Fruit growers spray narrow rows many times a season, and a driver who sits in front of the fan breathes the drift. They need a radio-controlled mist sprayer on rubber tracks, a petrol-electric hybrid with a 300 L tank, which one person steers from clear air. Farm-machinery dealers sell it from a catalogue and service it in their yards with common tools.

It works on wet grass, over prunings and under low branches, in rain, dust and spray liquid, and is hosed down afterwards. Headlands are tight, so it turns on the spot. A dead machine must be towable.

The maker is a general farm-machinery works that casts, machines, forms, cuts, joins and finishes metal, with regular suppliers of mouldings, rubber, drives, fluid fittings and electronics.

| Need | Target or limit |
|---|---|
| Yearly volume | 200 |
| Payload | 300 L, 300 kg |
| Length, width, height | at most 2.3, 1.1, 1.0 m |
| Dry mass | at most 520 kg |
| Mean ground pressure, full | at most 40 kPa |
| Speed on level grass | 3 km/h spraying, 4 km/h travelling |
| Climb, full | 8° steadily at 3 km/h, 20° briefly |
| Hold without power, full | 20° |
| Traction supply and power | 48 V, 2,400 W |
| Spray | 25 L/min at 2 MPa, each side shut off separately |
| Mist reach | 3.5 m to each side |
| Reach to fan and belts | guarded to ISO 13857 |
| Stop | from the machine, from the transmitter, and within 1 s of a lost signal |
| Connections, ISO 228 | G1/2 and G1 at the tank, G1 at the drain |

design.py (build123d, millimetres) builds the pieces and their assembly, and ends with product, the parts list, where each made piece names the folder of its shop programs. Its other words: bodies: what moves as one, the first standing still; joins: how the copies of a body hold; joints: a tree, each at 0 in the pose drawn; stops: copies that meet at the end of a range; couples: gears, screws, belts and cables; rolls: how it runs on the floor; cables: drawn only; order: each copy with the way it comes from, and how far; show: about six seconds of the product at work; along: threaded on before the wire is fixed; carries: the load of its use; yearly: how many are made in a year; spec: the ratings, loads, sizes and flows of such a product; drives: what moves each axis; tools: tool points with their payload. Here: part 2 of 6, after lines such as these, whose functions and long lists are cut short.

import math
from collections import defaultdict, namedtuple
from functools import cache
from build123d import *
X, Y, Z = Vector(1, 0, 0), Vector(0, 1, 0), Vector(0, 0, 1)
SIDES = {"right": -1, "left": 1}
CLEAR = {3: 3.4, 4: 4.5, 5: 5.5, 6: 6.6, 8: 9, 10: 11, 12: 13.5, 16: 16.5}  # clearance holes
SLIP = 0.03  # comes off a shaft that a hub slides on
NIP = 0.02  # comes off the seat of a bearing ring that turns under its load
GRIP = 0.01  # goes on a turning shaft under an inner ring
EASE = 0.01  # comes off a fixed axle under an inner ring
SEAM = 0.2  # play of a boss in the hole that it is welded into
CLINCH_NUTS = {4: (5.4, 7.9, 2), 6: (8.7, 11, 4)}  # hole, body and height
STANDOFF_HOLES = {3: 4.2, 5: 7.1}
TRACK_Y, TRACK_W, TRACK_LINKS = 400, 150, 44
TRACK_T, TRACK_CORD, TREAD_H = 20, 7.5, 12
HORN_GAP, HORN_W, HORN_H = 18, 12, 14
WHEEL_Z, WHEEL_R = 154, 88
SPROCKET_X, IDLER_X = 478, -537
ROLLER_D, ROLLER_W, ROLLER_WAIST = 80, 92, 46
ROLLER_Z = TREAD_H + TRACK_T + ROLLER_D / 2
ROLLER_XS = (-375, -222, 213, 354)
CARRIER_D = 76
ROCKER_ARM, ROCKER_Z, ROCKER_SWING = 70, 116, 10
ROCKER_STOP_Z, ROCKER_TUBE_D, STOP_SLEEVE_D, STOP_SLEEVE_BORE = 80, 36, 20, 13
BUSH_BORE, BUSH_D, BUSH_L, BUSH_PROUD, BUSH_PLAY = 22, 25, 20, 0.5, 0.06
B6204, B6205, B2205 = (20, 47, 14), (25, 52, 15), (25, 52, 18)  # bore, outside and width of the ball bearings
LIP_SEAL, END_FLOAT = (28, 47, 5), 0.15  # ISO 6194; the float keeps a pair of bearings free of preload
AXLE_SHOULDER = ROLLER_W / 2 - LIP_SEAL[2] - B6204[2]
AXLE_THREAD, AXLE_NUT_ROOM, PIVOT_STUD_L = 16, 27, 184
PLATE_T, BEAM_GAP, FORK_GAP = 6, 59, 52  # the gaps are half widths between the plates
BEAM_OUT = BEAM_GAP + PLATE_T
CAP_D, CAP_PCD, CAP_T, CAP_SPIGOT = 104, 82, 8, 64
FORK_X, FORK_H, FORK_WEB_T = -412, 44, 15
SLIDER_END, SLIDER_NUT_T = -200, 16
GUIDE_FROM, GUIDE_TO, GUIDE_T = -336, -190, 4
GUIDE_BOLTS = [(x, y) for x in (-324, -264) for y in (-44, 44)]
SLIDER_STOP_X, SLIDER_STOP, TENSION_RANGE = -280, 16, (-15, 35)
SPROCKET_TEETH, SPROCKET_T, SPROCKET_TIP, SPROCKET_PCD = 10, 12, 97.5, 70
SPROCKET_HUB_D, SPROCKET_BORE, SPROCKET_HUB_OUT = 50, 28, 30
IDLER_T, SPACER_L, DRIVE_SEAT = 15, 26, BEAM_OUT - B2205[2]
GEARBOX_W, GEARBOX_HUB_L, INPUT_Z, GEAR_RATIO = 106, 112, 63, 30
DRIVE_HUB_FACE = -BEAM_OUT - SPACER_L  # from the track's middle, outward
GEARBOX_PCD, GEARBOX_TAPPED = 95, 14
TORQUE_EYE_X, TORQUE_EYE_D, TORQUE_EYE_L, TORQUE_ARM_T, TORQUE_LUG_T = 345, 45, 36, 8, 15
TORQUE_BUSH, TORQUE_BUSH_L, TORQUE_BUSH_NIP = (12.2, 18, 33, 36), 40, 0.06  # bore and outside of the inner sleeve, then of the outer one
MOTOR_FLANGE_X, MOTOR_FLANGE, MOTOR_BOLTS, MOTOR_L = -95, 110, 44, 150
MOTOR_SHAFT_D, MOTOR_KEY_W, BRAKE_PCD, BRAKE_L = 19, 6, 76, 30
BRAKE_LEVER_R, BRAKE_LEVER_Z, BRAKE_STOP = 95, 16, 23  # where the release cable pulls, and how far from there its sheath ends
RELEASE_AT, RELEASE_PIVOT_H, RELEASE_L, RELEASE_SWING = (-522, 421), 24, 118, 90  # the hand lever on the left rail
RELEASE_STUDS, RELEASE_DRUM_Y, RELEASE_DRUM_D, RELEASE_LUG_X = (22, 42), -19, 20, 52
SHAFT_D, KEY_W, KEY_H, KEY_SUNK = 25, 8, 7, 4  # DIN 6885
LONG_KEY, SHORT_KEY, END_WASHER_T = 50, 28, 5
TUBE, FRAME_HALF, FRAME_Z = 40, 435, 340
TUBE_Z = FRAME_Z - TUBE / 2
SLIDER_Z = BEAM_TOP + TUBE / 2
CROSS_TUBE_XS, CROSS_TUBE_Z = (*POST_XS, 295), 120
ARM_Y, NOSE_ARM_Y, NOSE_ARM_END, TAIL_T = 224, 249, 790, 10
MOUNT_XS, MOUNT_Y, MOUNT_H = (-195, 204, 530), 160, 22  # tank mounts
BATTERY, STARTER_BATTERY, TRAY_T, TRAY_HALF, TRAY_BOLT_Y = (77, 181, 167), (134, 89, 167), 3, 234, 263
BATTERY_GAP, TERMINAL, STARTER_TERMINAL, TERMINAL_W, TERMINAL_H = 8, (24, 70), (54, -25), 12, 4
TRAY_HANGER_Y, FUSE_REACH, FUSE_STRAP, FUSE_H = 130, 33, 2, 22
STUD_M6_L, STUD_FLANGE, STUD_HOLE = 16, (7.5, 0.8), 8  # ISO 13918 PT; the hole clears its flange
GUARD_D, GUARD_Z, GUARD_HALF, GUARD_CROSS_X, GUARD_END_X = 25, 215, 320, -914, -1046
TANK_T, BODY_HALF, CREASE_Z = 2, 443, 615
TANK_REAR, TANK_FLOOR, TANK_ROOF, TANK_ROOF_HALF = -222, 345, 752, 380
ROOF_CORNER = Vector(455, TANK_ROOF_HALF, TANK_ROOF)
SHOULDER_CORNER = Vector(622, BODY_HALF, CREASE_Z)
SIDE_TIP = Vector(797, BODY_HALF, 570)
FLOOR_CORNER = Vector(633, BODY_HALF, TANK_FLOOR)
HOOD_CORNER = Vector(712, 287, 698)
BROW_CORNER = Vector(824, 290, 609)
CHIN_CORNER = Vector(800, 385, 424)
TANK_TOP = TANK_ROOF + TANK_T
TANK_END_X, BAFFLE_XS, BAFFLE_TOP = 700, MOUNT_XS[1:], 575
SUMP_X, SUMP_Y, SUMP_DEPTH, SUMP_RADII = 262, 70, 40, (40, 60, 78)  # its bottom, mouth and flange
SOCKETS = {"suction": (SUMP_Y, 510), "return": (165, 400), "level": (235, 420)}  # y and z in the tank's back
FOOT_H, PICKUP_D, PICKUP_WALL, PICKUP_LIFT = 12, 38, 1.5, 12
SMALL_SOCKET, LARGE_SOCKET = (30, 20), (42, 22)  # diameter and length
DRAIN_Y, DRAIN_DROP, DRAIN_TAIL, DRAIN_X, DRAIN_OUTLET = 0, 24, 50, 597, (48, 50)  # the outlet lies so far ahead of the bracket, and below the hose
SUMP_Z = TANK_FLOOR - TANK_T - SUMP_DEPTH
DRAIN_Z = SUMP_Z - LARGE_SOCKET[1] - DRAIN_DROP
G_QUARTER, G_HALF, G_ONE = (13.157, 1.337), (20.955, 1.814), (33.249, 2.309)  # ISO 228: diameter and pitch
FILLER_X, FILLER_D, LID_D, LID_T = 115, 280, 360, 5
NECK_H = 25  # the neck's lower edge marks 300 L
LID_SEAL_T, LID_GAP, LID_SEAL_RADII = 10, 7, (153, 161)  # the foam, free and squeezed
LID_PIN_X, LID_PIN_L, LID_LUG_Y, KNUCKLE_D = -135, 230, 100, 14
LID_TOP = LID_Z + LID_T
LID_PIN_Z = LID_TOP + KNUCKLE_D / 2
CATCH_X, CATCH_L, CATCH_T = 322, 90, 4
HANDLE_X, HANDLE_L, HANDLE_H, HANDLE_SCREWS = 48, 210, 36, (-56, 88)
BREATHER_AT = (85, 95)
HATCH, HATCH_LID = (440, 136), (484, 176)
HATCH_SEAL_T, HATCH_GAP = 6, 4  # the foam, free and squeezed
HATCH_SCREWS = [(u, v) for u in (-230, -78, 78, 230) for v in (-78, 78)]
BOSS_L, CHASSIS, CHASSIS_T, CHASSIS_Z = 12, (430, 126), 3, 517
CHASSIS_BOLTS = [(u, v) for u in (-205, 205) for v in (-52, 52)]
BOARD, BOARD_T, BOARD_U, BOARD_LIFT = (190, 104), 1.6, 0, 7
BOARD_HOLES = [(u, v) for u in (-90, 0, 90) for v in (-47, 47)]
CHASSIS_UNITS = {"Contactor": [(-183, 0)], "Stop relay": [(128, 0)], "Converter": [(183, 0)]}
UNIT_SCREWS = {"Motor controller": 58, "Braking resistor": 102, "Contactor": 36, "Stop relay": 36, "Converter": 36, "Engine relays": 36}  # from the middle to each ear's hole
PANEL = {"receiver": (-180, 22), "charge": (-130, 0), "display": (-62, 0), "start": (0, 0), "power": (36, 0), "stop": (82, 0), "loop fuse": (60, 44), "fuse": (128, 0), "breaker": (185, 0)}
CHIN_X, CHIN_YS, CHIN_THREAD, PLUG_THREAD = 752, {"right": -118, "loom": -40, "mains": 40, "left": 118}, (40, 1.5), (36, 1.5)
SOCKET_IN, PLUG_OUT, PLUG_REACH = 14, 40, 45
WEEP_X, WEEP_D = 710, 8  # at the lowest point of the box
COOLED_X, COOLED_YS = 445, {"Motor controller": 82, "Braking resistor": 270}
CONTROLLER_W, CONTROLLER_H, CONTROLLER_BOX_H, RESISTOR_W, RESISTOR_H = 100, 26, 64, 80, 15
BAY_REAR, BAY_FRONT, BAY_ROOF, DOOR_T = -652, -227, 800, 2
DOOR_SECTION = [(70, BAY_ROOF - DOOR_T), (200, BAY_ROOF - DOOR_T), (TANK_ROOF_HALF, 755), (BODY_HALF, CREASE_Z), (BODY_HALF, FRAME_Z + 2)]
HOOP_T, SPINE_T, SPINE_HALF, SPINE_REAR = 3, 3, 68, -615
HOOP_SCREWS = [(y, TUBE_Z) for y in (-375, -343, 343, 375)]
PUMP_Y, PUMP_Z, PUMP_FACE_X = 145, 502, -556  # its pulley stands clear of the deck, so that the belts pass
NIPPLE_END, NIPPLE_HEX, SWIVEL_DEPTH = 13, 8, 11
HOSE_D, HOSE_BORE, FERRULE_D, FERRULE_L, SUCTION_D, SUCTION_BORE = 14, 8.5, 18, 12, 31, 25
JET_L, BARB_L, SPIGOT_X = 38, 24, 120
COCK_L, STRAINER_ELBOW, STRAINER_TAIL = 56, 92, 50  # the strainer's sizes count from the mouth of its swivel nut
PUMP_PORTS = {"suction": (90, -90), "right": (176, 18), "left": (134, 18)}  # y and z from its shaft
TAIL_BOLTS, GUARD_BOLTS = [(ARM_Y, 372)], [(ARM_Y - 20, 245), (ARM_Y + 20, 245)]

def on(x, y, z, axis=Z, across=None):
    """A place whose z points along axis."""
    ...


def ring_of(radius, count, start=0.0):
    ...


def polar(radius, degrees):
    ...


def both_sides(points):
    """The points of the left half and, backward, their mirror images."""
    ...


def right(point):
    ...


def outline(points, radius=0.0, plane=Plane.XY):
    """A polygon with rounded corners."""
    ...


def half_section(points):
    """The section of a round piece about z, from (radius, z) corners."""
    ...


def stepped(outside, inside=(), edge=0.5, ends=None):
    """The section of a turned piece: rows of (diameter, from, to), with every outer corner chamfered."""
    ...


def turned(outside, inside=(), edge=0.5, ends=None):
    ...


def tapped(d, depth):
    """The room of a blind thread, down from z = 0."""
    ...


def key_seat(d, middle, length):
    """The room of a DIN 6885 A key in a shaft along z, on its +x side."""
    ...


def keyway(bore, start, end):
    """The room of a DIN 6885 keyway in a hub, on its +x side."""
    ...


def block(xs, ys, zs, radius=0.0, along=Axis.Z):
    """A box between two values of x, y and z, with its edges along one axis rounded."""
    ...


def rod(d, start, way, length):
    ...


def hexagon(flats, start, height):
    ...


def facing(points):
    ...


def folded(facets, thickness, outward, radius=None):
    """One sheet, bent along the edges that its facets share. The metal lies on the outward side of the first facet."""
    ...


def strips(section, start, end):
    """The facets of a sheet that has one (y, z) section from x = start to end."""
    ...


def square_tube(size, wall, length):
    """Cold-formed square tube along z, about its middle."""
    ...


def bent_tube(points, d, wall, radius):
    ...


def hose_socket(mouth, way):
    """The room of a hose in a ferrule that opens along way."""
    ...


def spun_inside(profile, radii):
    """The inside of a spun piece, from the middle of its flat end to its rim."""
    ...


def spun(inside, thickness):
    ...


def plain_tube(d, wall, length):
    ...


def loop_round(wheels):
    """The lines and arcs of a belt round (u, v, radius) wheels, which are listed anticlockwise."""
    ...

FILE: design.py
def make_guard_tab():
    with BuildPart() as part:
        extrude(outline([(184, 228), (300, 198), (337, 198), (337, 232), (268, 282), (212, 264), (184, 250)], 5), TAIL_T)
        with Locations(*GUARD_BOLTS):
            Hole(10 / 2)
        with Locations((GUARD_HALF, GUARD_Z)):
            Hole(10.5 / 2)  # vents the tube
    return part.part


# ---------------------------------------------------------------- Running gear

def wheel_bore():
    """Two seats, back to back, each for a 6204 and the lip seal outside it."""
    half, shoulder = ROLLER_W / 2, AXLE_SHOULDER - END_FLOAT
    return [(B6204[1] - NIP, -half, -shoulder), (32, -shoulder, shoulder), (B6204[1] - NIP, shoulder, half)]


def flanged_roller(d):
    """Runs on both sides of the track's horns."""
    half, waist = ROLLER_W / 2, ROLLER_WAIST / 2
    return turned([(d, -half, -waist), (d - 2 * HORN_H - 4, -waist, waist), (d, waist, half)], wheel_bore(), edge=1)


def make_roller():
    return flanged_roller(ROLLER_D)


def make_carrier_roller():
    return flanged_roller(CARRIER_D)


def axle(gap):
    shoulder, seat, end, d = AXLE_SHOULDER, gap - 0.5, gap + PLATE_T + AXLE_NUT_ROOM, B6204[0] - EASE
    return turned([(AXLE_THREAD, -end, -seat), (d, -seat, -shoulder), (25, -shoulder, shoulder), (d, shoulder, seat), (AXLE_THREAD, seat, end)], ends=1.5)


def make_long_axle():
    return axle(BEAM_GAP)


def make_short_axle():
    return axle(FORK_GAP)


def make_carrier_axle():
    shoulder, end, d = AXLE_SHOULDER, BEAM_GAP - 0.5, B6204[0] - EASE
    with BuildPart() as part:
        revolve(stepped([(d, -end, -shoulder), (25, -shoulder, shoulder), (d, shoulder, end)]), Axis.Z)
        with Locations(on(0, 0, end), on(0, 0, -end, -Z)):
            add(tapped(12, 22), mode=Mode.SUBTRACT)
    return part.part


def collar(gap):
    """Clamps an inner ring; the seal's lip runs on it."""
    length = gap - AXLE_SHOULDER - B6204[2]
    return turned([(LIP_SEAL[0], 0, length)], [(20.2, 0, length)])


def make_lip_seal():
    bore, outside, width = LIP_SEAL
    with BuildPart() as part:
        revolve(half_section([(outside / 2 - 2, 0), (outside / 2, 0), (outside / 2, width), (bore / 2 + 0.5, width), (bore / 2 + 1, 3), (bore / 2, 1.8), (bore / 2, 1.2), (bore / 2 + 2, 0.6),
                              (bore / 2 + 2.5, width - 1.5), (outside / 2 - 2, width - 1.5)]), Axis.Z)
    return part.part


def make_long_collar():
    return collar(BEAM_GAP)


def make_short_collar():
    return collar(FORK_GAP)


def make_rocker_plate():
    """About its pivot. The stop sleeve runs in the curved slot."""
    drop = ROLLER_Z - ROCKER_Z
    with BuildPart() as part:
        with BuildSketch():
            add(outline(both_sides([(88, drop - 23), (104, drop - 8), (104, drop + 24), (76, 6), (25, 28)]), 10))
            with Locations((-ROCKER_ARM, drop - 20), (ROCKER_ARM, drop - 20)):
                SlotCenterToCenter(40, CLEAR[AXLE_THREAD], rotation=90, mode=Mode.SUBTRACT)
            SlotArc(Edge.make_circle(ROCKER_Z - ROCKER_STOP_Z, start_angle=270 - ROCKER_SWING, end_angle=270 + ROCKER_SWING), STOP_SLEEVE_D + 0.5, mode=Mode.SUBTRACT)
        extrude(amount=PLATE_T)
        Hole((ROCKER_TUBE_D + 0.3) / 2)
    return part.part


def make_rocker_tube():
    """Welded to the plates on their inner faces only."""
    half = FORK_GAP + PLATE_T
    return turned([(ROCKER_TUBE_D, -half, half)], [(BUSH_D, -half, half)])


def make_pivot_sleeve():
    """The rocker's bushes run on it; a stud clamps it between the beam plates."""
    with BuildPart() as part:
        Cylinder((BUSH_BORE - BUSH_PLAY) / 2, 2 * BEAM_GAP)
        Hole(17 / 2)
    return part.part


def make_stop_sleeve():
    """Bolted between the beam plates."""
    with BuildPart() as part:
        Cylinder(STOP_SLEEVE_D / 2, 2 * BEAM_GAP)
        Hole(STOP_SLEEVE_BORE / 2)
    return part.part


def make_idler_disc():
    """Runs between the track's horns."""
    with BuildPart() as part:
        Cylinder(WHEEL_R, IDLER_T)
        Hole(60.3 / 2)
        with Locations(*ring_of(59, 6)):
            Hole(34 / 2)
    return part.part


def make_idler_hub():
    return turned([(60, -ROLLER_W / 2, ROLLER_W / 2)], wheel_bore(), edge=1)


def make_fork_arm():
    """About the idler's axle; the track pulls the axle into the slot."""
    length, rise, half = FORK_X - FORK_WEB_T - IDLER_X, SLIDER_Z - WHEEL_Z, FORK_H / 2
    with BuildPart() as part:
        with BuildSketch():
            Polygon((-24, -12), (-12, -half), (14, -half), (length, rise - half), (length, rise + half), (60, rise + half - 9), (-12, half), (-24, 12), align=None)
            with Locations((-20, 0)):
                SlotCenterToCenter(40, CLEAR[AXLE_THREAD], mode=Mode.SUBTRACT)
        extrude(amount=PLATE_T)
    return part.part


def make_fork_web():
    with BuildPart() as part:
        with BuildSketch():
            RectangleRounded(2 * (FORK_GAP + PLATE_T), FORK_H, 2)
        extrude(amount=FORK_WEB_T)
        Hole(16 / 2)  # drains the slider
    return part.part


def make_slider():
    return square_tube(TUBE, 3, SLIDER_END - FORK_X)


def make_slider_stop():
    with BuildPart() as part:
        with BuildSketch():
            RectangleRounded(SLIDER_STOP, SLIDER_STOP, 3)
        extrude(amount=PLATE_T)
    return part.part


def make_slider_nut():
    with BuildPart() as part:
        with BuildSketch():
            RectangleRounded(TUBE - 3, TUBE - 3, 4)
        extrude(amount=SLIDER_NUT_T)
        Hole(16 / 2)
    return part.part


def make_slider_guide():
    """A hat over the slider; its slot ends the idler's travel."""
    half, height = TUBE / 2 + 0.6, TUBE + 0.8
    with BuildPart() as part:
        add(folded(strips(both_sides([(BEAM_GAP - 2, 0), (half, 0), (half, height)]), GUIDE_FROM, GUIDE_TO), GUIDE_T, Z))
        with Locations(*GUIDE_BOLTS):
            Hole(CLEAR[8] / 2)
        with BuildSketch(Plane.XY.offset(height)):
            with Locations((SLIDER_STOP_X + sum(TENSION_RANGE) / 2, 0)):
                RectangleRounded(TENSION_RANGE[1] - TENSION_RANGE[0] + SLIDER_STOP, SLIDER_STOP + 1, 2)
        extrude(amount=GUIDE_T, mode=Mode.SUBTRACT)
    return part.part


def make_sprocket():
    """The track's steel links lie in its gullets."""
    with BuildPart() as part:
        with BuildSketch():
            Circle(WHEEL_R)
            with PolarLocations(0, SPROCKET_TEETH):
                add(outline([(WHEEL_R - 8, -14), (SPROCKET_TIP, -6), (SPROCKET_TIP, 6), (WHEEL_R - 8, 14)], 4))
        extrude(amount=SPROCKET_T / 2, both=True)
        Hole((SPROCKET_HUB_D + 0.3) / 2)
        with Locations(*ring_of(SPROCKET_PCD / 2, 4, 45)):
            Hole(CLEAR[8] / 2)
    return part.part


SPROCKET_FLANGE = (-SPROCKET_T / 2 - 10, -SPROCKET_T / 2)
SPROCKET_KEYED = (-DRIVE_SEAT, SPROCKET_HUB_OUT)


def make_sprocket_hub():
    """z points outward from the middle of the track."""
    with BuildPart() as part:
        revolve(stepped([(42, -DRIVE_SEAT, SPROCKET_FLANGE[0]), (88, *SPROCKET_FLANGE), (SPROCKET_HUB_D, SPROCKET_FLANGE[1], SPROCKET_HUB_OUT)], [(SPROCKET_BORE, *SPROCKET_KEYED)]), Axis.Z)
        add(keyway(SPROCKET_BORE, *SPROCKET_KEYED), mode=Mode.SUBTRACT)
        with Locations(*ring_of(SPROCKET_PCD / 2, 4, 45)):
            Hole(8 / 2)
    return part.part


DRIVE_SHAFT_END = DRIVE_HUB_FACE - GEARBOX_HUB_L + 1
DRIVE_KEYS = [(SHAFT_D, DRIVE_HUB_FACE - GEARBOX_HUB_L / 2, LONG_KEY), (SPROCKET_BORE, 1, LONG_KEY)]


def make_drive_shaft():
    """Runs in a bearing at each beam plate, and carries the gearbox; an end screw draws gearbox, spacer, inner ring and sprocket hub against its collar."""
    seat = B2205[0] + GRIP
    with BuildPart() as part:
        revolve(stepped([(SHAFT_D - SLIP, DRIVE_SHAFT_END, -BEAM_OUT), (seat, -BEAM_OUT, 1 - DRIVE_SEAT), (SPROCKET_BORE - SLIP, 1 - DRIVE_SEAT, SPROCKET_HUB_OUT), (38, SPROCKET_HUB_OUT, 38),
                         (32, 38, DRIVE_SEAT), (seat, DRIVE_SEAT, BEAM_OUT - 0.5), (AXLE_THREAD, BEAM_OUT - 0.5, BEAM_OUT + AXLE_NUT_ROOM)], ends=1.5), Axis.Z)
        add([key_seat(*key) for key in DRIVE_KEYS], mode=Mode.SUBTRACT)
        with Locations(on(0, 0, DRIVE_SHAFT_END, -Z)):
            add(tapped(10, 24), mode=Mode.SUBTRACT)
    return part.part


def make_drive_spacer():
    """Keeps the gear motor 17 mm from the track."""
    return turned([(33, 0, SPACER_L)], [(25.2, 0, SPACER_L)])


def make_torque_arm():
    """About the gearbox's shaft. The gearbox hangs on the drive shaft, and this only keeps it from turning; its end is cut to the eye."""
    eye = Vector(TORQUE_EYE_X - SPROCKET_X, CROSS_TUBE_Z - WHEEL_Z)
    side = Z.cross(eye).normalized()
    with BuildPart() as part:
        with BuildSketch():
            Circle(GEARBOX_PCD / 2 + 12)
            add(outline([tuple(corner)[:2] for corner in (side * 28, eye + side * 16, eye - side * 16, side * -28)]))
            with Locations(eye):
                Circle(TORQUE_EYE_D / 2, mode=Mode.SUBTRACT)
        extrude(amount=TORQUE_ARM_T)
        Hole(56 / 2)
        with Locations(*gearbox_bolts()):
            Hole(CLEAR[8] / 2)
    return part.part


def make_torque_eye():
    """Welded to the arm."""
    half = TORQUE_EYE_L / 2
    return turned([(TORQUE_EYE_D, -half, half)], [(TORQUE_BUSH[3], -half, half)])


def make_torque_bush():
    """The rubber, which is bonded between two steel sleeves."""
    half = TORQUE_EYE_L / 2 - 1
    return turned([(TORQUE_BUSH[2], -half, half)], [(TORQUE_BUSH[1], -half, half)], edge=0)


def make_inner_sleeve():
    half = TORQUE_BUSH_L / 2
    return turned([(TORQUE_BUSH[1], -half, half)], [(TORQUE_BUSH[0], -half, half)], edge=0.3)


def make_outer_sleeve():
    half = TORQUE_EYE_L / 2
    return turned([(TORQUE_BUSH[3] + TORQUE_BUSH_NIP, -half, half)], [(TORQUE_BUSH[2], -half, half)])


def make_bearing_cap():
    """Holds a self-aligning 2205, which takes up what welding leaves between the beam plates; z = 0 is the face of the beam."""
    _, seat, width = B2205
    with BuildPart() as part:
        revolve(stepped([(CAP_SPIGOT, -width, 0), (CAP_D, 0, CAP_T)], [(seat, -width, 2 * END_FLOAT), (44, 2 * END_FLOAT, 2), (35, 2, CAP_T)]), Axis.Z)
        with Locations(*ring_of(CAP_PCD / 2, 6)):
            Hole(CLEAR[8] / 2)
    return part.part


def thick_washer(d, thread):
    with BuildPart() as part:
        Cylinder(d / 2, END_WASHER_T, align=(Align.CENTER, Align.CENTER, Align.MIN))
        Hole(CLEAR[thread] / 2)
    return part.part


def make_end_washer():
    return thick_washer(40, 10)


def make_shaft_washer():
    """Bridges a 25 mm bore under a shaft's nut."""
    return thick_washer(33, AXLE_THREAD)


def track_loop(lift):
    """The track's path, so far outside its running face."""
    return loop_round([(SPROCKET_X, WHEEL_Z, WHEEL_R + lift), (IDLER_X, WHEEL_Z, WHEEL_R + lift),
                       (ROLLER_XS[0], ROLLER_Z, ROLLER_D / 2 + lift), (ROLLER_XS[-1], ROLLER_Z, ROLLER_D / 2 + lift)])


def make_track():
    """Endless rubber track with chevron treads, guide horns and a pocket for a tooth between its steel links."""
    cord, links, gaps = track_loop(TRACK_CORD), [], []
    first = cord.param_at_point((SPROCKET_X + WHEEL_R + TRACK_CORD, WHEEL_Z))
    for k in range(2 * TRACK_LINKS):
        share = (first + k / (2 * TRACK_LINKS)) % 1
        way = cord.tangent_at(share)
        (links if k % 2 else gaps).append(Location(Plane(cord.position_at(share), x_dir=way, z_dir=way.cross(Z))))
    edge = TRACK_W / 2 - 2
    chevron = [(-17, edge), (-1, edge), (19, 42), (9, 12), (-15, 12), (-1, 42)]
    with BuildPart() as link:
        for side in (-1, 1):
            extrude(outline([(u, side * v) for u, v in chevron], plane=Plane.XY.offset(TRACK_T - TRACK_CORD - 4)), TREAD_H + 6)
            extrude(outline(both_sides([(13, -TRACK_CORD + 4), (6, -TRACK_CORD - HORN_H)]), plane=Plane.XZ.offset(side * (HORN_GAP + HORN_W) / 2)), HORN_W / 2, both=True)
    with BuildPart() as part:
        extrude(Face(track_loop(TRACK_T), [track_loop(0)]), TRACK_W / 2, both=True)
        with Locations(*links):
            add(link.part)
        extrude(Face(track_loop(TRACK_T + TREAD_H)), TRACK_W, both=True, mode=Mode.INTERSECT)
        with Locations(*gaps):
            add(block((-18, 18), (-7, 7), (-TRACK_CORD - 4, 6)), mode=Mode.SUBTRACT)
    return part.part


# ---------------------------------------------------------------- Gear motors

def make_gearbox():
    """Size 063 helical-hypoid gearbox about its hollow shaft, which lies along y."""
    half = GEARBOX_W / 2
    with BuildPart() as part:
        add(block((-72, 72), (-half, half), (-72, 48), 16, Axis.Y))
        add(block((-66, 66), (-40, 40), (40, 102), 14, Axis.X))
        add(rod(76, (MOTOR_FLANGE_X, 0, INPUT_Z), X, 170))
        add(block((MOTOR_FLANGE_X, MOTOR_FLANGE_X + 12), (-MOTOR_FLANGE / 2, MOTOR_FLANGE / 2), (INPUT_Z - MOTOR_FLANGE / 2, INPUT_Z + MOTOR_FLANGE / 2), 10, Axis.X))
        add([block((-74, 74), (y - 2, y + 2), (-74, 36), 16, Axis.Y) for y in (-30, -15, 0, 15, 30)])
        add([rod(45.4, (0, -half, 0), Y, GEARBOX_W), rod(124, (0, -24, 0), Y, 48), rod(30.4, (MOTOR_FLANGE_X, 0, INPUT_Z), X, 158.1), rod(36.4, (MOTOR_FLANGE_X + 43.9, 0, INPUT_Z), X, 8.2)], mode=Mode.SUBTRACT)
        add([rod(8, (x, side * half, z), -Y * side, GEARBOX_TAPPED) for x, z in gearbox_bolts() for side in SIDES.values()], mode=Mode.SUBTRACT)
        add([rod(8, (MOTOR_FLANGE_X, y, INPUT_Z + z), X, 12) for y, z in motor_bolts()], mode=Mode.SUBTRACT)
    return part.part


def gearbox_bolts():
    return ring_of(GEARBOX_PCD / 2, 4, 45)


def motor_bolts():
    return [(y, z) for y in (-MOTOR_BOLTS, MOTOR_BOLTS) for z in (-MOTOR_BOLTS, MOTOR_BOLTS)]


def motor_key(start, end, play=0.0):
    """DIN 6885, on the +x side of the motor's shaft."""
    return block((0, MOTOR_SHAFT_D / 2 + 2.5 + play), (-MOTOR_KEY_W / 2, MOTOR_KEY_W / 2), (start, end))


def make_gearbox_output():
    half = GEARBOX_HUB_L / 2
    with BuildPart() as part:
        revolve(stepped([(45, -half, -12), (100, -12, 12), (45, 12, half)], [(SHAFT_D, -half, half)]), Axis.Z)
        add(keyway(SHAFT_D, -half, half), mode=Mode.SUBTRACT)
    return part.part


def make_gearbox_input():
    """From the motor's flange forward, with a keyed bore for its shaft."""
    with BuildPart() as part:
        revolve(stepped([(30, 2, 44), (36, 44, 52), (25, 52, 140), (30, 140, 158)]), Axis.Z)
        add([rod(MOTOR_SHAFT_D, (0, 0, 0), Z, 42), motor_key(0, 42, 0.3)], mode=Mode.SUBTRACT)
    return part.part


def make_track_motor():
    """z = 0 is the flange; the finned case runs to -z, with its terminal box on +x."""
    with BuildPart() as part:
        add(block((-MOTOR_FLANGE / 2, MOTOR_FLANGE / 2), (-MOTOR_FLANGE / 2, MOTOR_FLANGE / 2), (-10, 0), 10))
        add(rod(94, (0, 0, 0), -Z, MOTOR_L))
        with PolarLocations(0, 16, start_angle=11.25):
            add(block((45, 52), (-1.5, 1.5), (-MOTOR_L + 12, -26)))
        add(block((40, 62), (-24, 24), (-120, -64), 5, Axis.X))
        add([rod(61, (0, 0, -22), -Z, 106), rod(MOTOR_SHAFT_D + 0.4, (0, 0, 0), -Z, MOTOR_L)], mode=Mode.SUBTRACT)
        with Locations(*motor_bolts()):
            Hole(CLEAR[8] / 2, depth=10)
        add([rod(5, (*at, -MOTOR_L), Z, 14) for at in ring_of(BRAKE_PCD / 2, 3)], mode=Mode.SUBTRACT)
    return part.part


def make_motor_rotor():
    """With a key for the gearbox and one for the brake."""
    with BuildPart() as part:
        revolve(stepped([(MOTOR_SHAFT_D, -MOTOR_L - 24, -126), (60, -126, -24), (MOTOR_SHAFT_D, -24, 40)]), Axis.Z)
        add([motor_key(6, 36), motor_key(-MOTOR_L - 22, -MOTOR_L - 4)])
    return part.part


def make_motor_brake():
    """A Bowden cable swings its cam lever and frees it, so that the machine can be towed; it has a stop for the sheath on either hand."""
    # The lever is drawn as part of the case
    with BuildPart() as part:
        revolve(stepped([(90, 0, BRAKE_L), (62, BRAKE_L, 36)], [(32, 0, 4), (67, 4, 12), (32, 12, 36)], edge=1), Axis.Z)
        add([rod(8, (43, 0, BRAKE_LEVER_Z), X, BRAKE_LEVER_R - 43), rod(12, (BRAKE_LEVER_R, 0, BRAKE_LEVER_Z - 5), Z, 10)])
        for side in SIDES.values():
            add(block((36, BRAKE_LEVER_R + 8), sorted((side * BRAKE_STOP, side * (BRAKE_STOP - 3))), (BRAKE_LEVER_Z - 8, BRAKE_LEVER_Z + 8)))
        with Locations(*ring_of(BRAKE_PCD / 2, 3)):
            Hole(CLEAR[5] / 2)
    return part.part


def make_brake_disc():
    """With its hub, which is keyed to the motor's shaft."""
    with BuildPart() as part:
        revolve(stepped([(31, 1, 4.2), (66, 4.2, 11.8), (31, 11.8, 23)], [(MOTOR_SHAFT_D, 1, 23)]), Axis.Z)
        add(motor_key(1, 23, 0.3), mode=Mode.SUBTRACT)
    return part.part

def make_release_base():
    """About the foot of its lever's pivot. Its lug takes the sheaths of both cables."""
    height, lug = RELEASE_PIVOT_H, RELEASE_LUG_X
    with BuildPart() as part:
        add([block((-22, lug), (-10, 10), (0, 3)), block((-22, -14), (-10, 10), (0, height - 8)), block((8, 12), (-9, 9), (height + 9, height + 14))])
        add([block((-12, 12), ys, (0, height + 14)) for ys in ((-9, -5), (5, 9))])
        add([block((8, lug), (-10, -9), (0, 12)), block((14, lug), (RELEASE_DRUM_Y - 8, -9), (7, 12)), block((lug - 3, lug), (RELEASE_DRUM_Y - 8, -9), (7, height + 16))])
        add(block((16, 40), (RELEASE_DRUM_Y - 6, RELEASE_DRUM_Y + 6), (12, 24)))  # the switch
        add(rod(8.2, (0, -10, height), Y, 20), mode=Mode.SUBTRACT)
        with Locations(*[(x, 0) for x in RELEASE_STUDS]):
            Hole(STUD_HOLE / 2)
    return part.part


def make_release_lever():
    """About its pivot, along y. Raised, its drum draws both cables 16 mm, and a detent keeps it there."""
    with BuildPart() as part:
        add([rod(15.6, (0, -4.8, 0), Y, 9.6), block((-44, 0), (-4.8, 4.8), (-8, 8)), rod(20, (-40, 0, 0), -X, RELEASE_L - 40)])
        add([rod(8, (0, RELEASE_DRUM_Y, 0), Y, 9 - RELEASE_DRUM_Y), rod(RELEASE_DRUM_D, (0, RELEASE_DRUM_Y - 7, 0), Y, 14)])
    return part.part


def lead_block(size, terminals):
    width, length, height = size
    half = TERMINAL_W / 2
    with BuildPart() as part:
        add(block((-width / 2, width / 2), (-length / 2, length / 2), (0, height), 4, Axis.X))
        with Locations(*[(u, v, height) for u, v in terminals]):
            add(block((-half, half), (-half, half), (0, TERMINAL_H)))
            add(rod(5, (0, 0, TERMINAL_H), -Z, 12), mode=Mode.SUBTRACT)
    return part.part


PACK_POLES = [(TERMINAL[0], side * TERMINAL[1]) for side in SIDES.values()]
STARTER_POLES = [(side * STARTER_TERMINAL[0], STARTER_TERMINAL[1]) for side in SIDES.values()]


def make_battery():
    """Its two terminals stand along its +x edge."""
    return lead_block(BATTERY, PACK_POLES)


def make_starter_battery():
    return lead_block(STARTER_BATTERY, STARTER_POLES)


def make_terminal_fuse():
    """Its insulated strap lies on a terminal; the lead leaves from the capped stud on its body."""
    with BuildPart() as part:
        add([block((-5.5, FUSE_REACH), (-5.5, 5.5), (0, FUSE_STRAP), 3), block((FUSE_REACH - 11, FUSE_REACH + 11), (-11, 11), (0, 14), 2), rod(18, (FUSE_REACH, 0, 0), Z, FUSE_H)])
        Hole(CLEAR[5] / 2)
    return part.part


def make_terminal_boot():
    """Grips a terminal and covers its screw; cable or strap leaves along +x. z = 0 is the terminal's top."""
    half = TERMINAL_W / 2
    with BuildPart() as part:
        add(block((-half - 2, half + 2), (-half - 2, half + 2), (-TERMINAL_H, 11), 2))
        add([block((-half, half), (-half, half), (-TERMINAL_H, 9)), block((0, half + 2), (-half, half), (0, 9))], mode=Mode.SUBTRACT)
    return part.part


# ---------------------------------------------------------------- Tank

def across(*corners):
    """A facet from corners on the left to their mirror images."""
    return [*corners, *[right(corner) for corner in reversed(corners)]]


def at_rear(corner):
    return Vector(TANK_REAR, corner.Y, corner.Z)


def make_tank_roof():
    """It meets the shells corner to corner, above the liquid."""
    with BuildPart() as part:
        add(block((TANK_REAR, ROOF_CORNER.X), (-TANK_ROOF_HALF, TANK_ROOF_HALF), (TANK_ROOF, TANK_TOP)))
        with Locations((FILLER_X, 0, TANK_TOP)):
            Hole(FILLER_D / 2)
    return part.part


def make_left_shell():
    """Shoulder, side and lower cheek in one sheet."""
    shoulder = [at_rear(ROOF_CORNER), ROOF_CORNER, SHOULDER_CORNER, at_rear(SHOULDER_CORNER)]
    side = [at_rear(SHOULDER_CORNER), SHOULDER_CORNER, SIDE_TIP, FLOOR_CORNER, at_rear(FLOOR_CORNER)]
    with BuildPart() as part:
        add(folded([shoulder, side, [FLOOR_CORNER, SIDE_TIP, CHIN_CORNER]], TANK_T, Y))
    return part.part


def make_right_shell():
    return mirror(make_left_shell(), Plane.XZ)


def chin_place(y, x=CHIN_X):
    """On the inside of the chin, facing out."""
    slope = CHIN_CORNER - FLOOR_CORNER
    return on(x, y, TANK_FLOOR + (x - FLOOR_CORNER.X) * slope.Z / slope.X, (slope.Z, 0, -slope.X), Y)


def make_tank_floor():
    with BuildPart() as part:
        add(folded([across(at_rear(FLOOR_CORNER), FLOOR_CORNER), across(FLOOR_CORNER, CHIN_CORNER)], TANK_T, -Z))
        with Locations((SUMP_X, SUMP_Y, TANK_FLOOR)):
            Hole(SUMP_RADII[1] + 4, depth=5)
        with Locations(*[chin_place(y) for y in CHIN_YS.values()]):
            Hole((CHIN_THREAD[0] + 0.5) / 2, depth=5)
        with Locations(chin_place(0, WEEP_X)):
            Hole(WEEP_D / 2, depth=5)
    return part.part


def sump_inside():
    bottom, mouth, flange = SUMP_RADII
    return spun_inside([(bottom, 0), (mouth, SUMP_DEPTH), (flange, SUMP_DEPTH)], [10, 8])


def make_sump():
    """Welded under the middle of the floor; the pickup dips into it, and the drain leaves from its bottom."""
    with BuildPart() as part:
        add(spun(sump_inside(), TANK_T))
        Hole((LARGE_SOCKET[0] + SEAM) / 2)
    return part.part


def nose_face(out=0.0):
    """The plane of the nose's front, so far out from its inside; its x lies along y."""
    rise, middle = BROW_CORNER - CHIN_CORNER, (BROW_CORNER + CHIN_CORNER) / 2
    return Plane((middle.X, 0, middle.Z), x_dir=Y, z_dir=(rise.Z, 0, -rise.X)).offset(out)


def make_tank_hood():
    """Hood, brow and front, with the hatch of the control box."""
    with BuildPart() as part:
        add(folded([across(ROOF_CORNER, HOOD_CORNER), across(HOOD_CORNER, BROW_CORNER), across(BROW_CORNER, CHIN_CORNER)], TANK_T, Z))
        with BuildSketch(nose_face()):
            RectangleRounded(*HATCH, 8)
            with Locations(*HATCH_SCREWS):
                Circle(STANDOFF_HOLES[5] / 2)
        extrude(amount=5, both=True, mode=Mode.SUBTRACT)
    return part.part


def cheek_facets():
    return [[ROOF_CORNER, HOOD_CORNER, BROW_CORNER], [ROOF_CORNER, BROW_CORNER, SHOULDER_CORNER]]


def corner_facets():
    """The upper one is cut back where it meets the cheek in a valley."""
    upper, seam = [SHOULDER_CORNER, BROW_CORNER, SIDE_TIP], (BROW_CORNER - SHOULDER_CORNER).normalized()
    valley = facing(upper).cross(facing(cheek_facets()[1])).length
    return upper, [BROW_CORNER, CHIN_CORNER, SIDE_TIP], Plane(SHOULDER_CORNER, z_dir=facing(upper).cross(seam)).offset(TANK_T * valley)


def make_left_cheek():
    with BuildPart() as part:
        add(folded(cheek_facets(), TANK_T, Y))
    return part.part


def make_right_cheek():
    return mirror(make_left_cheek(), Plane.XZ)


def make_left_corner():
    # Its tip is cut off and filled by the weld
    *facets, cut = corner_facets()
    with BuildPart() as part:
        add(folded(facets, TANK_T, Z))
        split(bisect_by=cut)
        split(bisect_by=Plane(BROW_CORNER, z_dir=SIDE_TIP - BROW_CORNER).offset(3))
    return part.part


def make_right_corner():
    return mirror(make_left_corner(), Plane.XZ)


def tank_section(points, radius=TANK_T + 1):
    """A plate's outline inside the shell, from the (y, z) corners of its left half."""
    return outline(both_sides(points), radius)


TANK_SECTION = [(BODY_HALF, TANK_FLOOR), (BODY_HALF, CREASE_Z), (TANK_ROOF_HALF, TANK_ROOF)]


def make_tank_back():
    with BuildPart() as part:
        extrude(tank_section(TANK_SECTION), TANK_T)
        for name, at in SOCKETS.items():
            with Locations(at):
                Hole(((LARGE_SOCKET if name == "suction" else SMALL_SOCKET)[0] + SEAM) / 2)
    return part.part


def make_tank_baffle():
    """Stops the slosh; open at the top and along the floor, and carries the pickup pipe."""
    with BuildPart() as part:
        with BuildSketch():
            add(tank_section([TANK_SECTION[0], (BODY_HALF, BAFFLE_TOP)]))
            with Locations(*[(y, TANK_FLOOR) for y in (-375, -SUMP_Y, SUMP_Y, 375)]):
                Circle(45, mode=Mode.SUBTRACT)
        extrude(amount=TANK_T)
        with Locations(*[(y, 485) for y in (-340, -185, -30, 185, 340)]):
            Hole(130 / 2)
        with Locations(SOCKETS["suction"]):
            Hole((PICKUP_D + 2 * SEAM) / 2)
    return part.part


def make_filler_neck():
    """Hangs under the roof, which it keeps flat under the lid's seal."""
    return plain_tube(FILLER_D + 2 * TANK_T, TANK_T, NECK_H)


def make_roof_bow():
    """Stiffens the roof before and behind the filler."""
    with BuildPart() as part:
        extrude(tank_section([(TANK_ROOF_HALF - NECK_H, TANK_ROOF - NECK_H), (TANK_ROOF_HALF - TANK_T, TANK_ROOF)]), TANK_T)
    return part.part


def make_tank_end():
    """Parts the liquid from the dry nose. It goes in from behind and is welded all round on its wet side."""
    seams = [(FLOOR_CORNER, CHIN_CORNER), (FLOOR_CORNER, SIDE_TIP), (SHOULDER_CORNER, SIDE_TIP), (SHOULDER_CORNER, BROW_CORNER), (ROOF_CORNER, BROW_CORNER), (ROOF_CORNER, HOOD_CORNER)]
    corners = [a + (b - a) * ((TANK_END_X + TANK_T - a.X) / (b.X - a.X)) for a, b in seams]
    with BuildPart() as part:
        extrude(tank_section([(corner.Y, corner.Z) for corner in corners], 0.5), TANK_T)
    return part.part


def make_tank_foot():
    return turned([(50, 0, FOOT_H)], [(10, 0, FOOT_H)])


def socket(size, thread):
    return turned([(size[0], 0, size[1])], [(thread[0], 0, size[1])])


def make_small_socket():
    """G1/2 to ISO 228."""
    return socket(SMALL_SOCKET, G_HALF)


def make_large_socket():
    """G1 to ISO 228."""
    return socket(LARGE_SOCKET, G_ONE)


def make_chassis_boss():
    return turned([(20, 0, BOSS_L)], [(6, 0, BOSS_L)])


def make_lid_lug():
    """About the lid's pin."""
    drop = TANK_TOP - LID_PIN_Z
    with BuildPart() as part:
        with BuildSketch():
            Polygon((-30, drop), (11, drop), (11, 0), (-6, 9.2), (-30, drop + 6), align=None)
            Circle(11)
        extrude(amount=HOOP_T)
        Hole(8.4 / 2)
    return part.part


KNUCKLE_HALF = LID_LUG_Y - 1.6


def make_lid_knuckle():
    with BuildPart() as part:
        Cylinder(KNUCKLE_D / 2, 2 * KNUCKLE_HALF)
        Hole(9 / 2)
    return part.part


def make_tank_lid():
    """About the filler's middle, with a tongue back to its hinge."""
    with BuildPart() as part:
        with BuildSketch():
            Circle(LID_D / 2)
            add(outline([(LID_PIN_X - FILLER_X - 4, -32), (-150, -48), (-150, 48), (LID_PIN_X - FILLER_X - 4, 32)], 3))
        extrude(amount=LID_T)
        with Locations(*[(HANDLE_X - FILLER_X + x, 0) for x in HANDLE_SCREWS]):
            Hole(CLEAR[8] / 2)
        with Locations((BREATHER_AT[0] - FILLER_X, BREATHER_AT[1])):
            Hole(CLEAR[16] / 2)
    return part.part


def make_lid_seal():
    with BuildPart() as part:
        with BuildSketch():
            Circle(LID_SEAL_RADII[1])
            Circle(LID_SEAL_RADII[0], mode=Mode.SUBTRACT)
        extrude(amount=LID_SEAL_T)
    return part.part


def make_catch_boss():
    return turned([(20, 0, LID_TOP - TANK_TOP)], [(6, 0, LID_TOP - TANK_TOP)])


def make_lid_catch():
    """A turn button; the ramp on its nose draws the lid down on its seal."""
    half, side, ramp = CATCH_L / 2, 15, 20
    run, rise = polar(20, 20)
    nose = [(-half, side, 0), (ramp - half, side, 0)]
    blade = [*nose, (half - 6, side, 0), (half, 5, 0), (half, -5, 0), (half - 6, -side, 0), (-half, -side, 0)]
    with BuildPart() as part:
        add(folded([blade, [*nose, (ramp - half, side + run, rise), (-half, side + run, rise)]], CATCH_T, Z, radius=CATCH_T + 1))
        Hole(CLEAR[6] / 2)
    return part.part


PICKUP_XS = (TANK_REAR - 2 + LARGE_SOCKET[1], SUMP_X - PICKUP_D)


def make_pickup_pipe():
    """From the suction socket to the sump."""
    return plain_tube(PICKUP_D, PICKUP_WALL, PICKUP_XS[1] - PICKUP_XS[0])


def make_pickup_bend():
    with BuildPart() as part:
        with BuildSketch(Plane.YZ):
            Circle(PICKUP_D / 2)
            Circle(PICKUP_D / 2 - PICKUP_WALL, mode=Mode.SUBTRACT)
        revolve(axis=Axis((0, 0, -PICKUP_D), Y), revolution_arc=90)
    return part.part


def make_pickup_leg():
    return plain_tube(PICKUP_D, PICKUP_WALL, SOCKETS["suction"][1] - PICKUP_D - SUMP_Z - PICKUP_LIFT)


def make_lid_handle():
    half = HANDLE_L / 2
    with BuildPart() as part:
        add(block((-half, half), (-20, 20), (12, HANDLE_H), 9, Axis.X))
        add([block((-half, HANDLE_SCREWS[0] + 14), (-16, 16), (0, 24), 8), block((HANDLE_SCREWS[1] - 14, half), (-16, 16), (0, 24), 8)])
        add([rod(8, (x, 0, 0), Z, 16) for x in HANDLE_SCREWS], mode=Mode.SUBTRACT)
    return part.part


def make_breather():
    # The ball that floats up and shuts it against the liquid is left out
    with BuildPart() as part:
        revolve(half_section([(4, -16), (8, -16), (8, 0), (42, 0), (42, 12), (36, 22), (22, 28), (0, 30), (0, 20), (4, 20)]), Axis.Z)
        add(rod(6, (0, -45, 6), Y, 90), mode=Mode.SUBTRACT)
    return part.part


def make_filler_basket():
    """Its mesh is drawn as a few slots."""
    r = FILLER_D / 2
    with BuildPart() as part:
        revolve(half_section([(0, -170), (r - 25, -170), (r - 1, -10), (r - 1, 0), (r + 10, 0), (r + 10, 2), (r - 3, 2), (r - 3, -10), (r - 27, -168), (0, -168)]), Axis.Z)
        with GridLocations(14, 0, 11, 1):
            add(block((-2, 2), (-70, 70), (-171, -167)), mode=Mode.SUBTRACT)
    return part.part


def make_rubber_mount():
    with BuildPart() as part:
        revolve(half_section([(5, 0), (25, 0), (25, 2), (22, MOUNT_H / 2), (25, MOUNT_H - 2), (25, MOUNT_H), (5, MOUNT_H), (5, MOUNT_H + 10), (0, MOUNT_H + 10), (0, 12), (5, 12)]), Axis.Z)
    return part.part


def swivel_nut(flats, thread, depth):
    """A union nut and its neck, from its mouth along z. It draws a fitting on its seat at any angle."""
    # It is drawn as part of its fitting
    with BuildPart() as part:
        add([hexagon(flats, 0, depth + 5), rod(thread[0], (0, 0, depth + 5), Z, 4)])
        add(rod(thread[0], (0, 0, 0), Z, depth), mode=Mode.SUBTRACT)
    return part.part


def make_suction_valve():
    """Shuts the tank off while the strainer is cleaned; open, with its handle along the pipe."""
    with BuildPart() as part:
        revolve(stepped([(G_ONE[0], -18, 0), (40, 0, 10), (46, 10, COCK_L - 14), (G_ONE[0], COCK_L - 14, COCK_L)], edge=1), Axis.Z)
        add([hexagon(41, 0, 10), rod(12, (0, 0, 26), X, 34), block((32, 38), (-7, 7), (0, 52), 3, Axis.X)])
        Hole(24 / 2)
    return part.part


def strainer_tail():
    """The way from the strainer's elbow to the line of the pump's spigot."""
    return (Vector(0, PUMP_Y, PUMP_Z) + Vector(0, *PUMP_PORTS["suction"]) - Vector(0, *SOCKETS["suction"])).normalized()


def make_strainer():
    """Its bowl hangs to -x, and unscrews over a window of the deck; its elbow ends in a barb for a 25 mm hose."""
    bowl, elbow, tail = 47, (0, 0, STRAINER_ELBOW), Vector(strainer_tail().Z, strainer_tail().Y, 0)
    with BuildPart() as part:
        add([swivel_nut(41, G_ONE, SWIVEL_DEPTH), turned([(44, 20, 76), (36, 76, STRAINER_ELBOW + 17)], edge=1), rod(SUCTION_BORE, elbow, tail, STRAINER_TAIL)])
        add([rod(62, (8, 0, bowl), -X, 123), rod(70, (-28, 0, bowl), -X, 16)])
        add([rod(24, (0, 0, 0), Z, STRAINER_ELBOW + 12), rod(52, (2, 0, bowl), -X, 113), rod(19, elbow, tail, STRAINER_TAIL)], mode=Mode.SUBTRACT)
    return part.part


def make_mixing_jet():
    with BuildPart() as part:
        revolve(stepped([(12, -45, -16), (G_HALF[0], -16, 0), (24, 0, 10), (FERRULE_D, 10, JET_L)], [(6, -45, -30), (9, -30, JET_L)]), Axis.Z)
        add(hexagon(27, 0, 10) - rod(9, (0, 0, 0), Z, 10))
        add(hose_socket((0, 0, JET_L), Z), mode=Mode.SUBTRACT)
    return part.part


def make_level_switch():
    with BuildPart() as part:
        revolve(stepped([(17, -80, -36), (8, -36, -16), (G_HALF[0], -16, 0), (14, 0, 20)]), Axis.Z)
        add(hexagon(27, 0, 8))
    return part.part


def make_drain_elbow():
    with BuildPart() as part:
        add([turned([(G_ONE[0], -18, 0), (38, 0, DRAIN_DROP + 17)], edge=1), hexagon(41, 0, 7), rod(SUCTION_BORE, (0, 0, DRAIN_DROP), X, DRAIN_TAIL)])
        add([rod(24, (0, 0, -18), Z, DRAIN_DROP + 30), rod(20, (0, 0, DRAIN_DROP), X, DRAIN_TAIL)], mode=Mode.SUBTRACT)
    return part.part


def make_drain_valve():
    """Shut, with its latched handle across the pipe, on the left; its outlet points down, along +x, and takes a cap or a hose to the can."""
    reach, drop = DRAIN_OUTLET
    with BuildPart() as part:
        revolve(stepped([(SUCTION_BORE, -DRAIN_TAIL, -20), (G_ONE[0], -20, 0), (46, 0, reach + 19)], edge=1), Axis.Z)
        add([rod(12, (0, 0, 26), Y, 40), block((-20, 20), (34, 46), (19, 33), 3, Axis.Y), block((-4, 4), (20, 34), (33, 36))])
        add([rod(36, (0, 0, reach), X, drop - 18), rod(G_ONE[0], (0, 0, reach), X, drop)])
        add([rod(20, (0, 0, -DRAIN_TAIL), Z, DRAIN_TAIL + 14), rod(22, (-10, 0, reach), X, drop + 10)], mode=Mode.SUBTRACT)
    return part.part


def make_drain_cap():
    """z = 0 is its seat."""
    # Its gasket is drawn as part of it
    with BuildPart() as part:
        add(hexagon(41, -14, 18))
        add(rod(G_ONE[0], (0, 0, 0), -Z, 14), mode=Mode.SUBTRACT)
    return part.part


def make_weep_valve():
    """A rubber duckbill: what gets into the control box runs out and shows, and nothing comes in. z = 0 is the inside of the chin."""
    return turned([(WEEP_D + 0.5, 0, TANK_T), (14, TANK_T, 4), (8, 4, 14)], [(4, 0, 12), (1, 12, 14)], edge=0)


DRAIN_ENDS = (Vector(SUMP_X + DRAIN_TAIL - BARB_L, SUMP_Y, DRAIN_Z), Vector(DRAIN_X - DRAIN_TAIL + BARB_L, DRAIN_Y, DRAIN_Z))


def make_drain_hose():
    start, end = DRAIN_ENDS
    return bent_tube([start, start + X * 80, end - X * 80, end], SUCTION_D, (SUCTION_D - SUCTION_BORE) / 2, 6 * SUCTION_D)


def back_nut(flats, thread, height):
    with BuildPart() as part:
        add(hexagon(flats, 0, height))
        Hole(thread[0] / 2)
    return part.part


def make_chin_socket():
    """z = 0 is the inside of the chin."""
    # The contacts and the keys of socket and plug are left out
    return turned([(CHIN_THREAD[0], -SOCKET_IN, TANK_T), (52, TANK_T, 5), (PLUG_THREAD[0], 5, 21)], edge=1)


def make_chin_plug():
    """Its coupling ring screws on the socket; its cable leaves backward through a gland."""
    with BuildPart() as part:
        add([turned([(44, 7, 25), (32, 25, PLUG_OUT + 16)], edge=1), rod(24, (0, 0, PLUG_OUT), -Y, PLUG_REACH), rod(28, (0, 10 - PLUG_REACH, PLUG_OUT), -Y, 8)])
        add(rod(PLUG_THREAD[0], (0, 0, 7), Z, 14), mode=Mode.SUBTRACT)
    return part.part


# ---------------------------------------------------------------- Control box

def make_hatch_seal():
    with BuildPart() as part:
        with BuildSketch():
            RectangleRounded(*HATCH_LID, 10)
            RectangleRounded(*HATCH, 8, mode=Mode.SUBTRACT)
        extrude(amount=HATCH_SEAL_T)
        with Locations(*HATCH_SCREWS):
            Hole(STANDOFF_HOLES[5] / 2)
    return part.part


PANEL_SCREWS = {"display": [(-36, 0), (36, 0)], "breaker": [(0, -48), (0, 48)], "receiver": [(0, -36), (0, 36)]}
PANEL_ROUNDS = {"charge": "Charge socket", "start": "Push button", "power": "Push button", "stop": "Stop button", "fuse": "Fuse holder", "loop fuse": "Loop fuse"}


def panel_screws(name):
    return [(PANEL[name][0] + u, PANEL[name][1] + v) for u, v in PANEL_SCREWS[name]]


def make_hatch_lid():
    with BuildPart() as part:
        with BuildSketch():
            RectangleRounded(*HATCH_LID, 10)
            with Locations(PANEL["display"]):
                Rectangle(59, 29, mode=Mode.SUBTRACT)
            with Locations(PANEL["breaker"]):
                Rectangle(55, 46, mode=Mode.SUBTRACT)
        extrude(amount=TANK_T)
        with Locations(*HATCH_SCREWS):
            Hole(CLEAR[5] / 2)
        with Locations(*[PANEL[name] for name in (*PANEL_ROUNDS, "receiver")]):
            Hole(CLEAR[16] / 2)
        with Locations(*[at for name in PANEL_SCREWS for at in panel_screws(name)]):
            Hole(CLEAR[4] / 2)
    return part.part


def unit_screws(name):
    return [(u, v + way * UNIT_SCREWS[name]) for u, v in CHASSIS_UNITS[name] for way in (-1, 1)]


def make_chassis_plate():
    """Carries the board and the three units that stay in the box."""
    with BuildPart() as part:
        with BuildSketch():
            RectangleRounded(*CHASSIS, 5)
        extrude(amount=CHASSIS_T)
        with Locations(*CHASSIS_BOLTS):
            Hole(CLEAR[6] / 2)
        with Locations(*[(BOARD_U + u, v) for u, v in BOARD_HOLES]):
            Hole(STANDOFF_HOLES[3] / 2)
        with Locations(*[at for name in CHASSIS_UNITS for at in unit_screws(name)]):
            Hole(CLINCH_NUTS[4][0] / 2)
    return part.part


def make_control_board():
    with BuildPart() as part:
        with BuildSketch():
            Rectangle(*BOARD)
        extrude(amount=BOARD_T)
        with Locations(*BOARD_HOLES):
            Hole(3.2 / 2)
    return part.part


def eared_unit(name, width, height, screw=4, hole=CLEAR[4]):
    """A potted unit on a base with two ears."""
    reach, ear = UNIT_SCREWS[name], 1.5 * screw
    with BuildPart() as part:
        add(block((-width / 2, width / 2), (-reach - ear, reach + ear), (0, 3), 4))
        add(block((-width / 2, width / 2), (-reach + ear, reach - ear), (3, height), 4))
        with Locations((0, -reach), (0, reach)):
            Hole(hole / 2)
    return part.part


def make_motor_controller():
    """Its base lies under the tank's floor in heat paste; its fins serve when the tank is dry. The plugs stand at the ends of the box along its +y side."""
    half, box = CONTROLLER_W / 2, CHIN_YS["left"] - COOLED_YS["Motor controller"]
    with BuildPart() as part:
        add(eared_unit("Motor controller", CONTROLLER_W, CONTROLLER_H, 6, STUD_HOLE))
        add([block((2 - half, half - 2), (v - 1, v + 1), (CONTROLLER_H, CONTROLLER_H + 15)) for v in range(-46, box - 16, 8)])
        add(block((-half, half), (box - 13, box + 13), (CONTROLLER_H - 4, CONTROLLER_BOX_H), 4))
    return part.part


def make_braking_resistor():
    return eared_unit("Braking resistor", RESISTOR_W, RESISTOR_H, 6, STUD_HOLE)


def make_contactor():
    with BuildPart() as part:
        add(eared_unit("Contactor", 44, 40))
        add([rod(8, (u, -14, 40), Z, 8) for u in (-11, 11)])
    return part.part


def make_converter():
    with BuildPart() as part:
        add(eared_unit("Converter", 46, 24))
        add([block((u - 1, u + 1), (-28, 28), (24, 30)) for u in range(-18, 19, 6)])
    return part.part


def make_receiver():
    """Hangs behind the lid, with its aerial through it."""
    with BuildPart() as part:
        add([block((-22, 22), (-42, 42), (-20, 0), 4), rod(12, (0, 0, 0), Z, 34)])
        add([rod(4, (u, v, 0), -Z, 10) for u, v in PANEL_SCREWS["receiver"]], mode=Mode.SUBTRACT)
    return part.part


def make_battery_display():
    with BuildPart() as part:
        add([block((-42, 42), (-20, 20), (-18, 0), 3), block((-29, 29), (-14, 14), (0, 4))])
        add([rod(4, (u, v, 0), -Z, 10) for u, v in PANEL_SCREWS["display"]], mode=Mode.SUBTRACT)
    return part.part


def make_breaker():
    with BuildPart() as part:
        add([block((-27, 27), (-54, 54), (-10, 0)), block((-27, 27), (-40, 40), (-48, -10)), block((-27, 27), (-22.5, 22.5), (0, 14)), block((-25, 25), (0, 8), (14, 26), 2, Axis.X)])
        add([rod(4, (u, v, 0), -Z, 10) for u, v in PANEL_SCREWS["breaker"]], mode=Mode.SUBTRACT)
    return part.part


def make_push_button():
    return turned([(13, -26, -16), (16, -16, 0), (19, 0, 2), (13, 2, 4)])


def make_stop_button():
    return turned([(15, -28, -16), (16, -16, 0), (22, 0, 10), (32, 10, 20)], edge=1)


def make_stop_relay():
    return eared_unit("Stop relay", 45, 40)


def make_fuse_holder():
    return turned([(13, -34, -16), (16, -16, 0), (21, 0, 3), (17, 3, 14)])


def make_charge_socket():
    """With its cap on."""
    return turned([(13, -22, -16), (16, -16, 0), (22, 0, 12)])


# ---------------------------------------------------------------- Engine bay

def hoop(flange, opening):
    """An arch under the doors, in the plane x = 0, with a flange to +x that carries the spine."""
    top, feet, lip_half = BAY_ROOF - SPINE_T - HOOP_T, HOOP_SCREWS[-2][0] - 16, DOOR_SECTION[1][0] - 3
    outer = [(FRAME_HALF - TUBE - 3, TUBE_Z - 15), (FRAME_HALF - TUBE - 3, FRAME_Z + 8), (BODY_HALF - 3, FRAME_Z + 8), (BODY_HALF - 3, CREASE_Z - 1), (TANK_ROOF_HALF - 3, 752), (lip_half + 14, top - 4), (lip_half, top - 8), (lip_half, top)]
    inner = [(175, 750), *opening, (feet, FRAME_Z + 20), (feet, TUBE_Z - 15)]
    arch = [*both_sides(outer), *[(-y, z) for y, z in reversed(inner)], *inner]
    lip = [(0, -lip_half, top), (0, lip_half, top), (flange, lip_half, top), (flange, -lip_half, top)]
    with BuildPart() as part:
        add(folded([[(0, y, z) for y, z in arch], lip], HOOP_T, -X))
        with Locations(*[on(0, y, z, X) for y, z in HOOP_SCREWS]):
            Hole(CLEAR[6] / 2, depth=5)
    return part.part
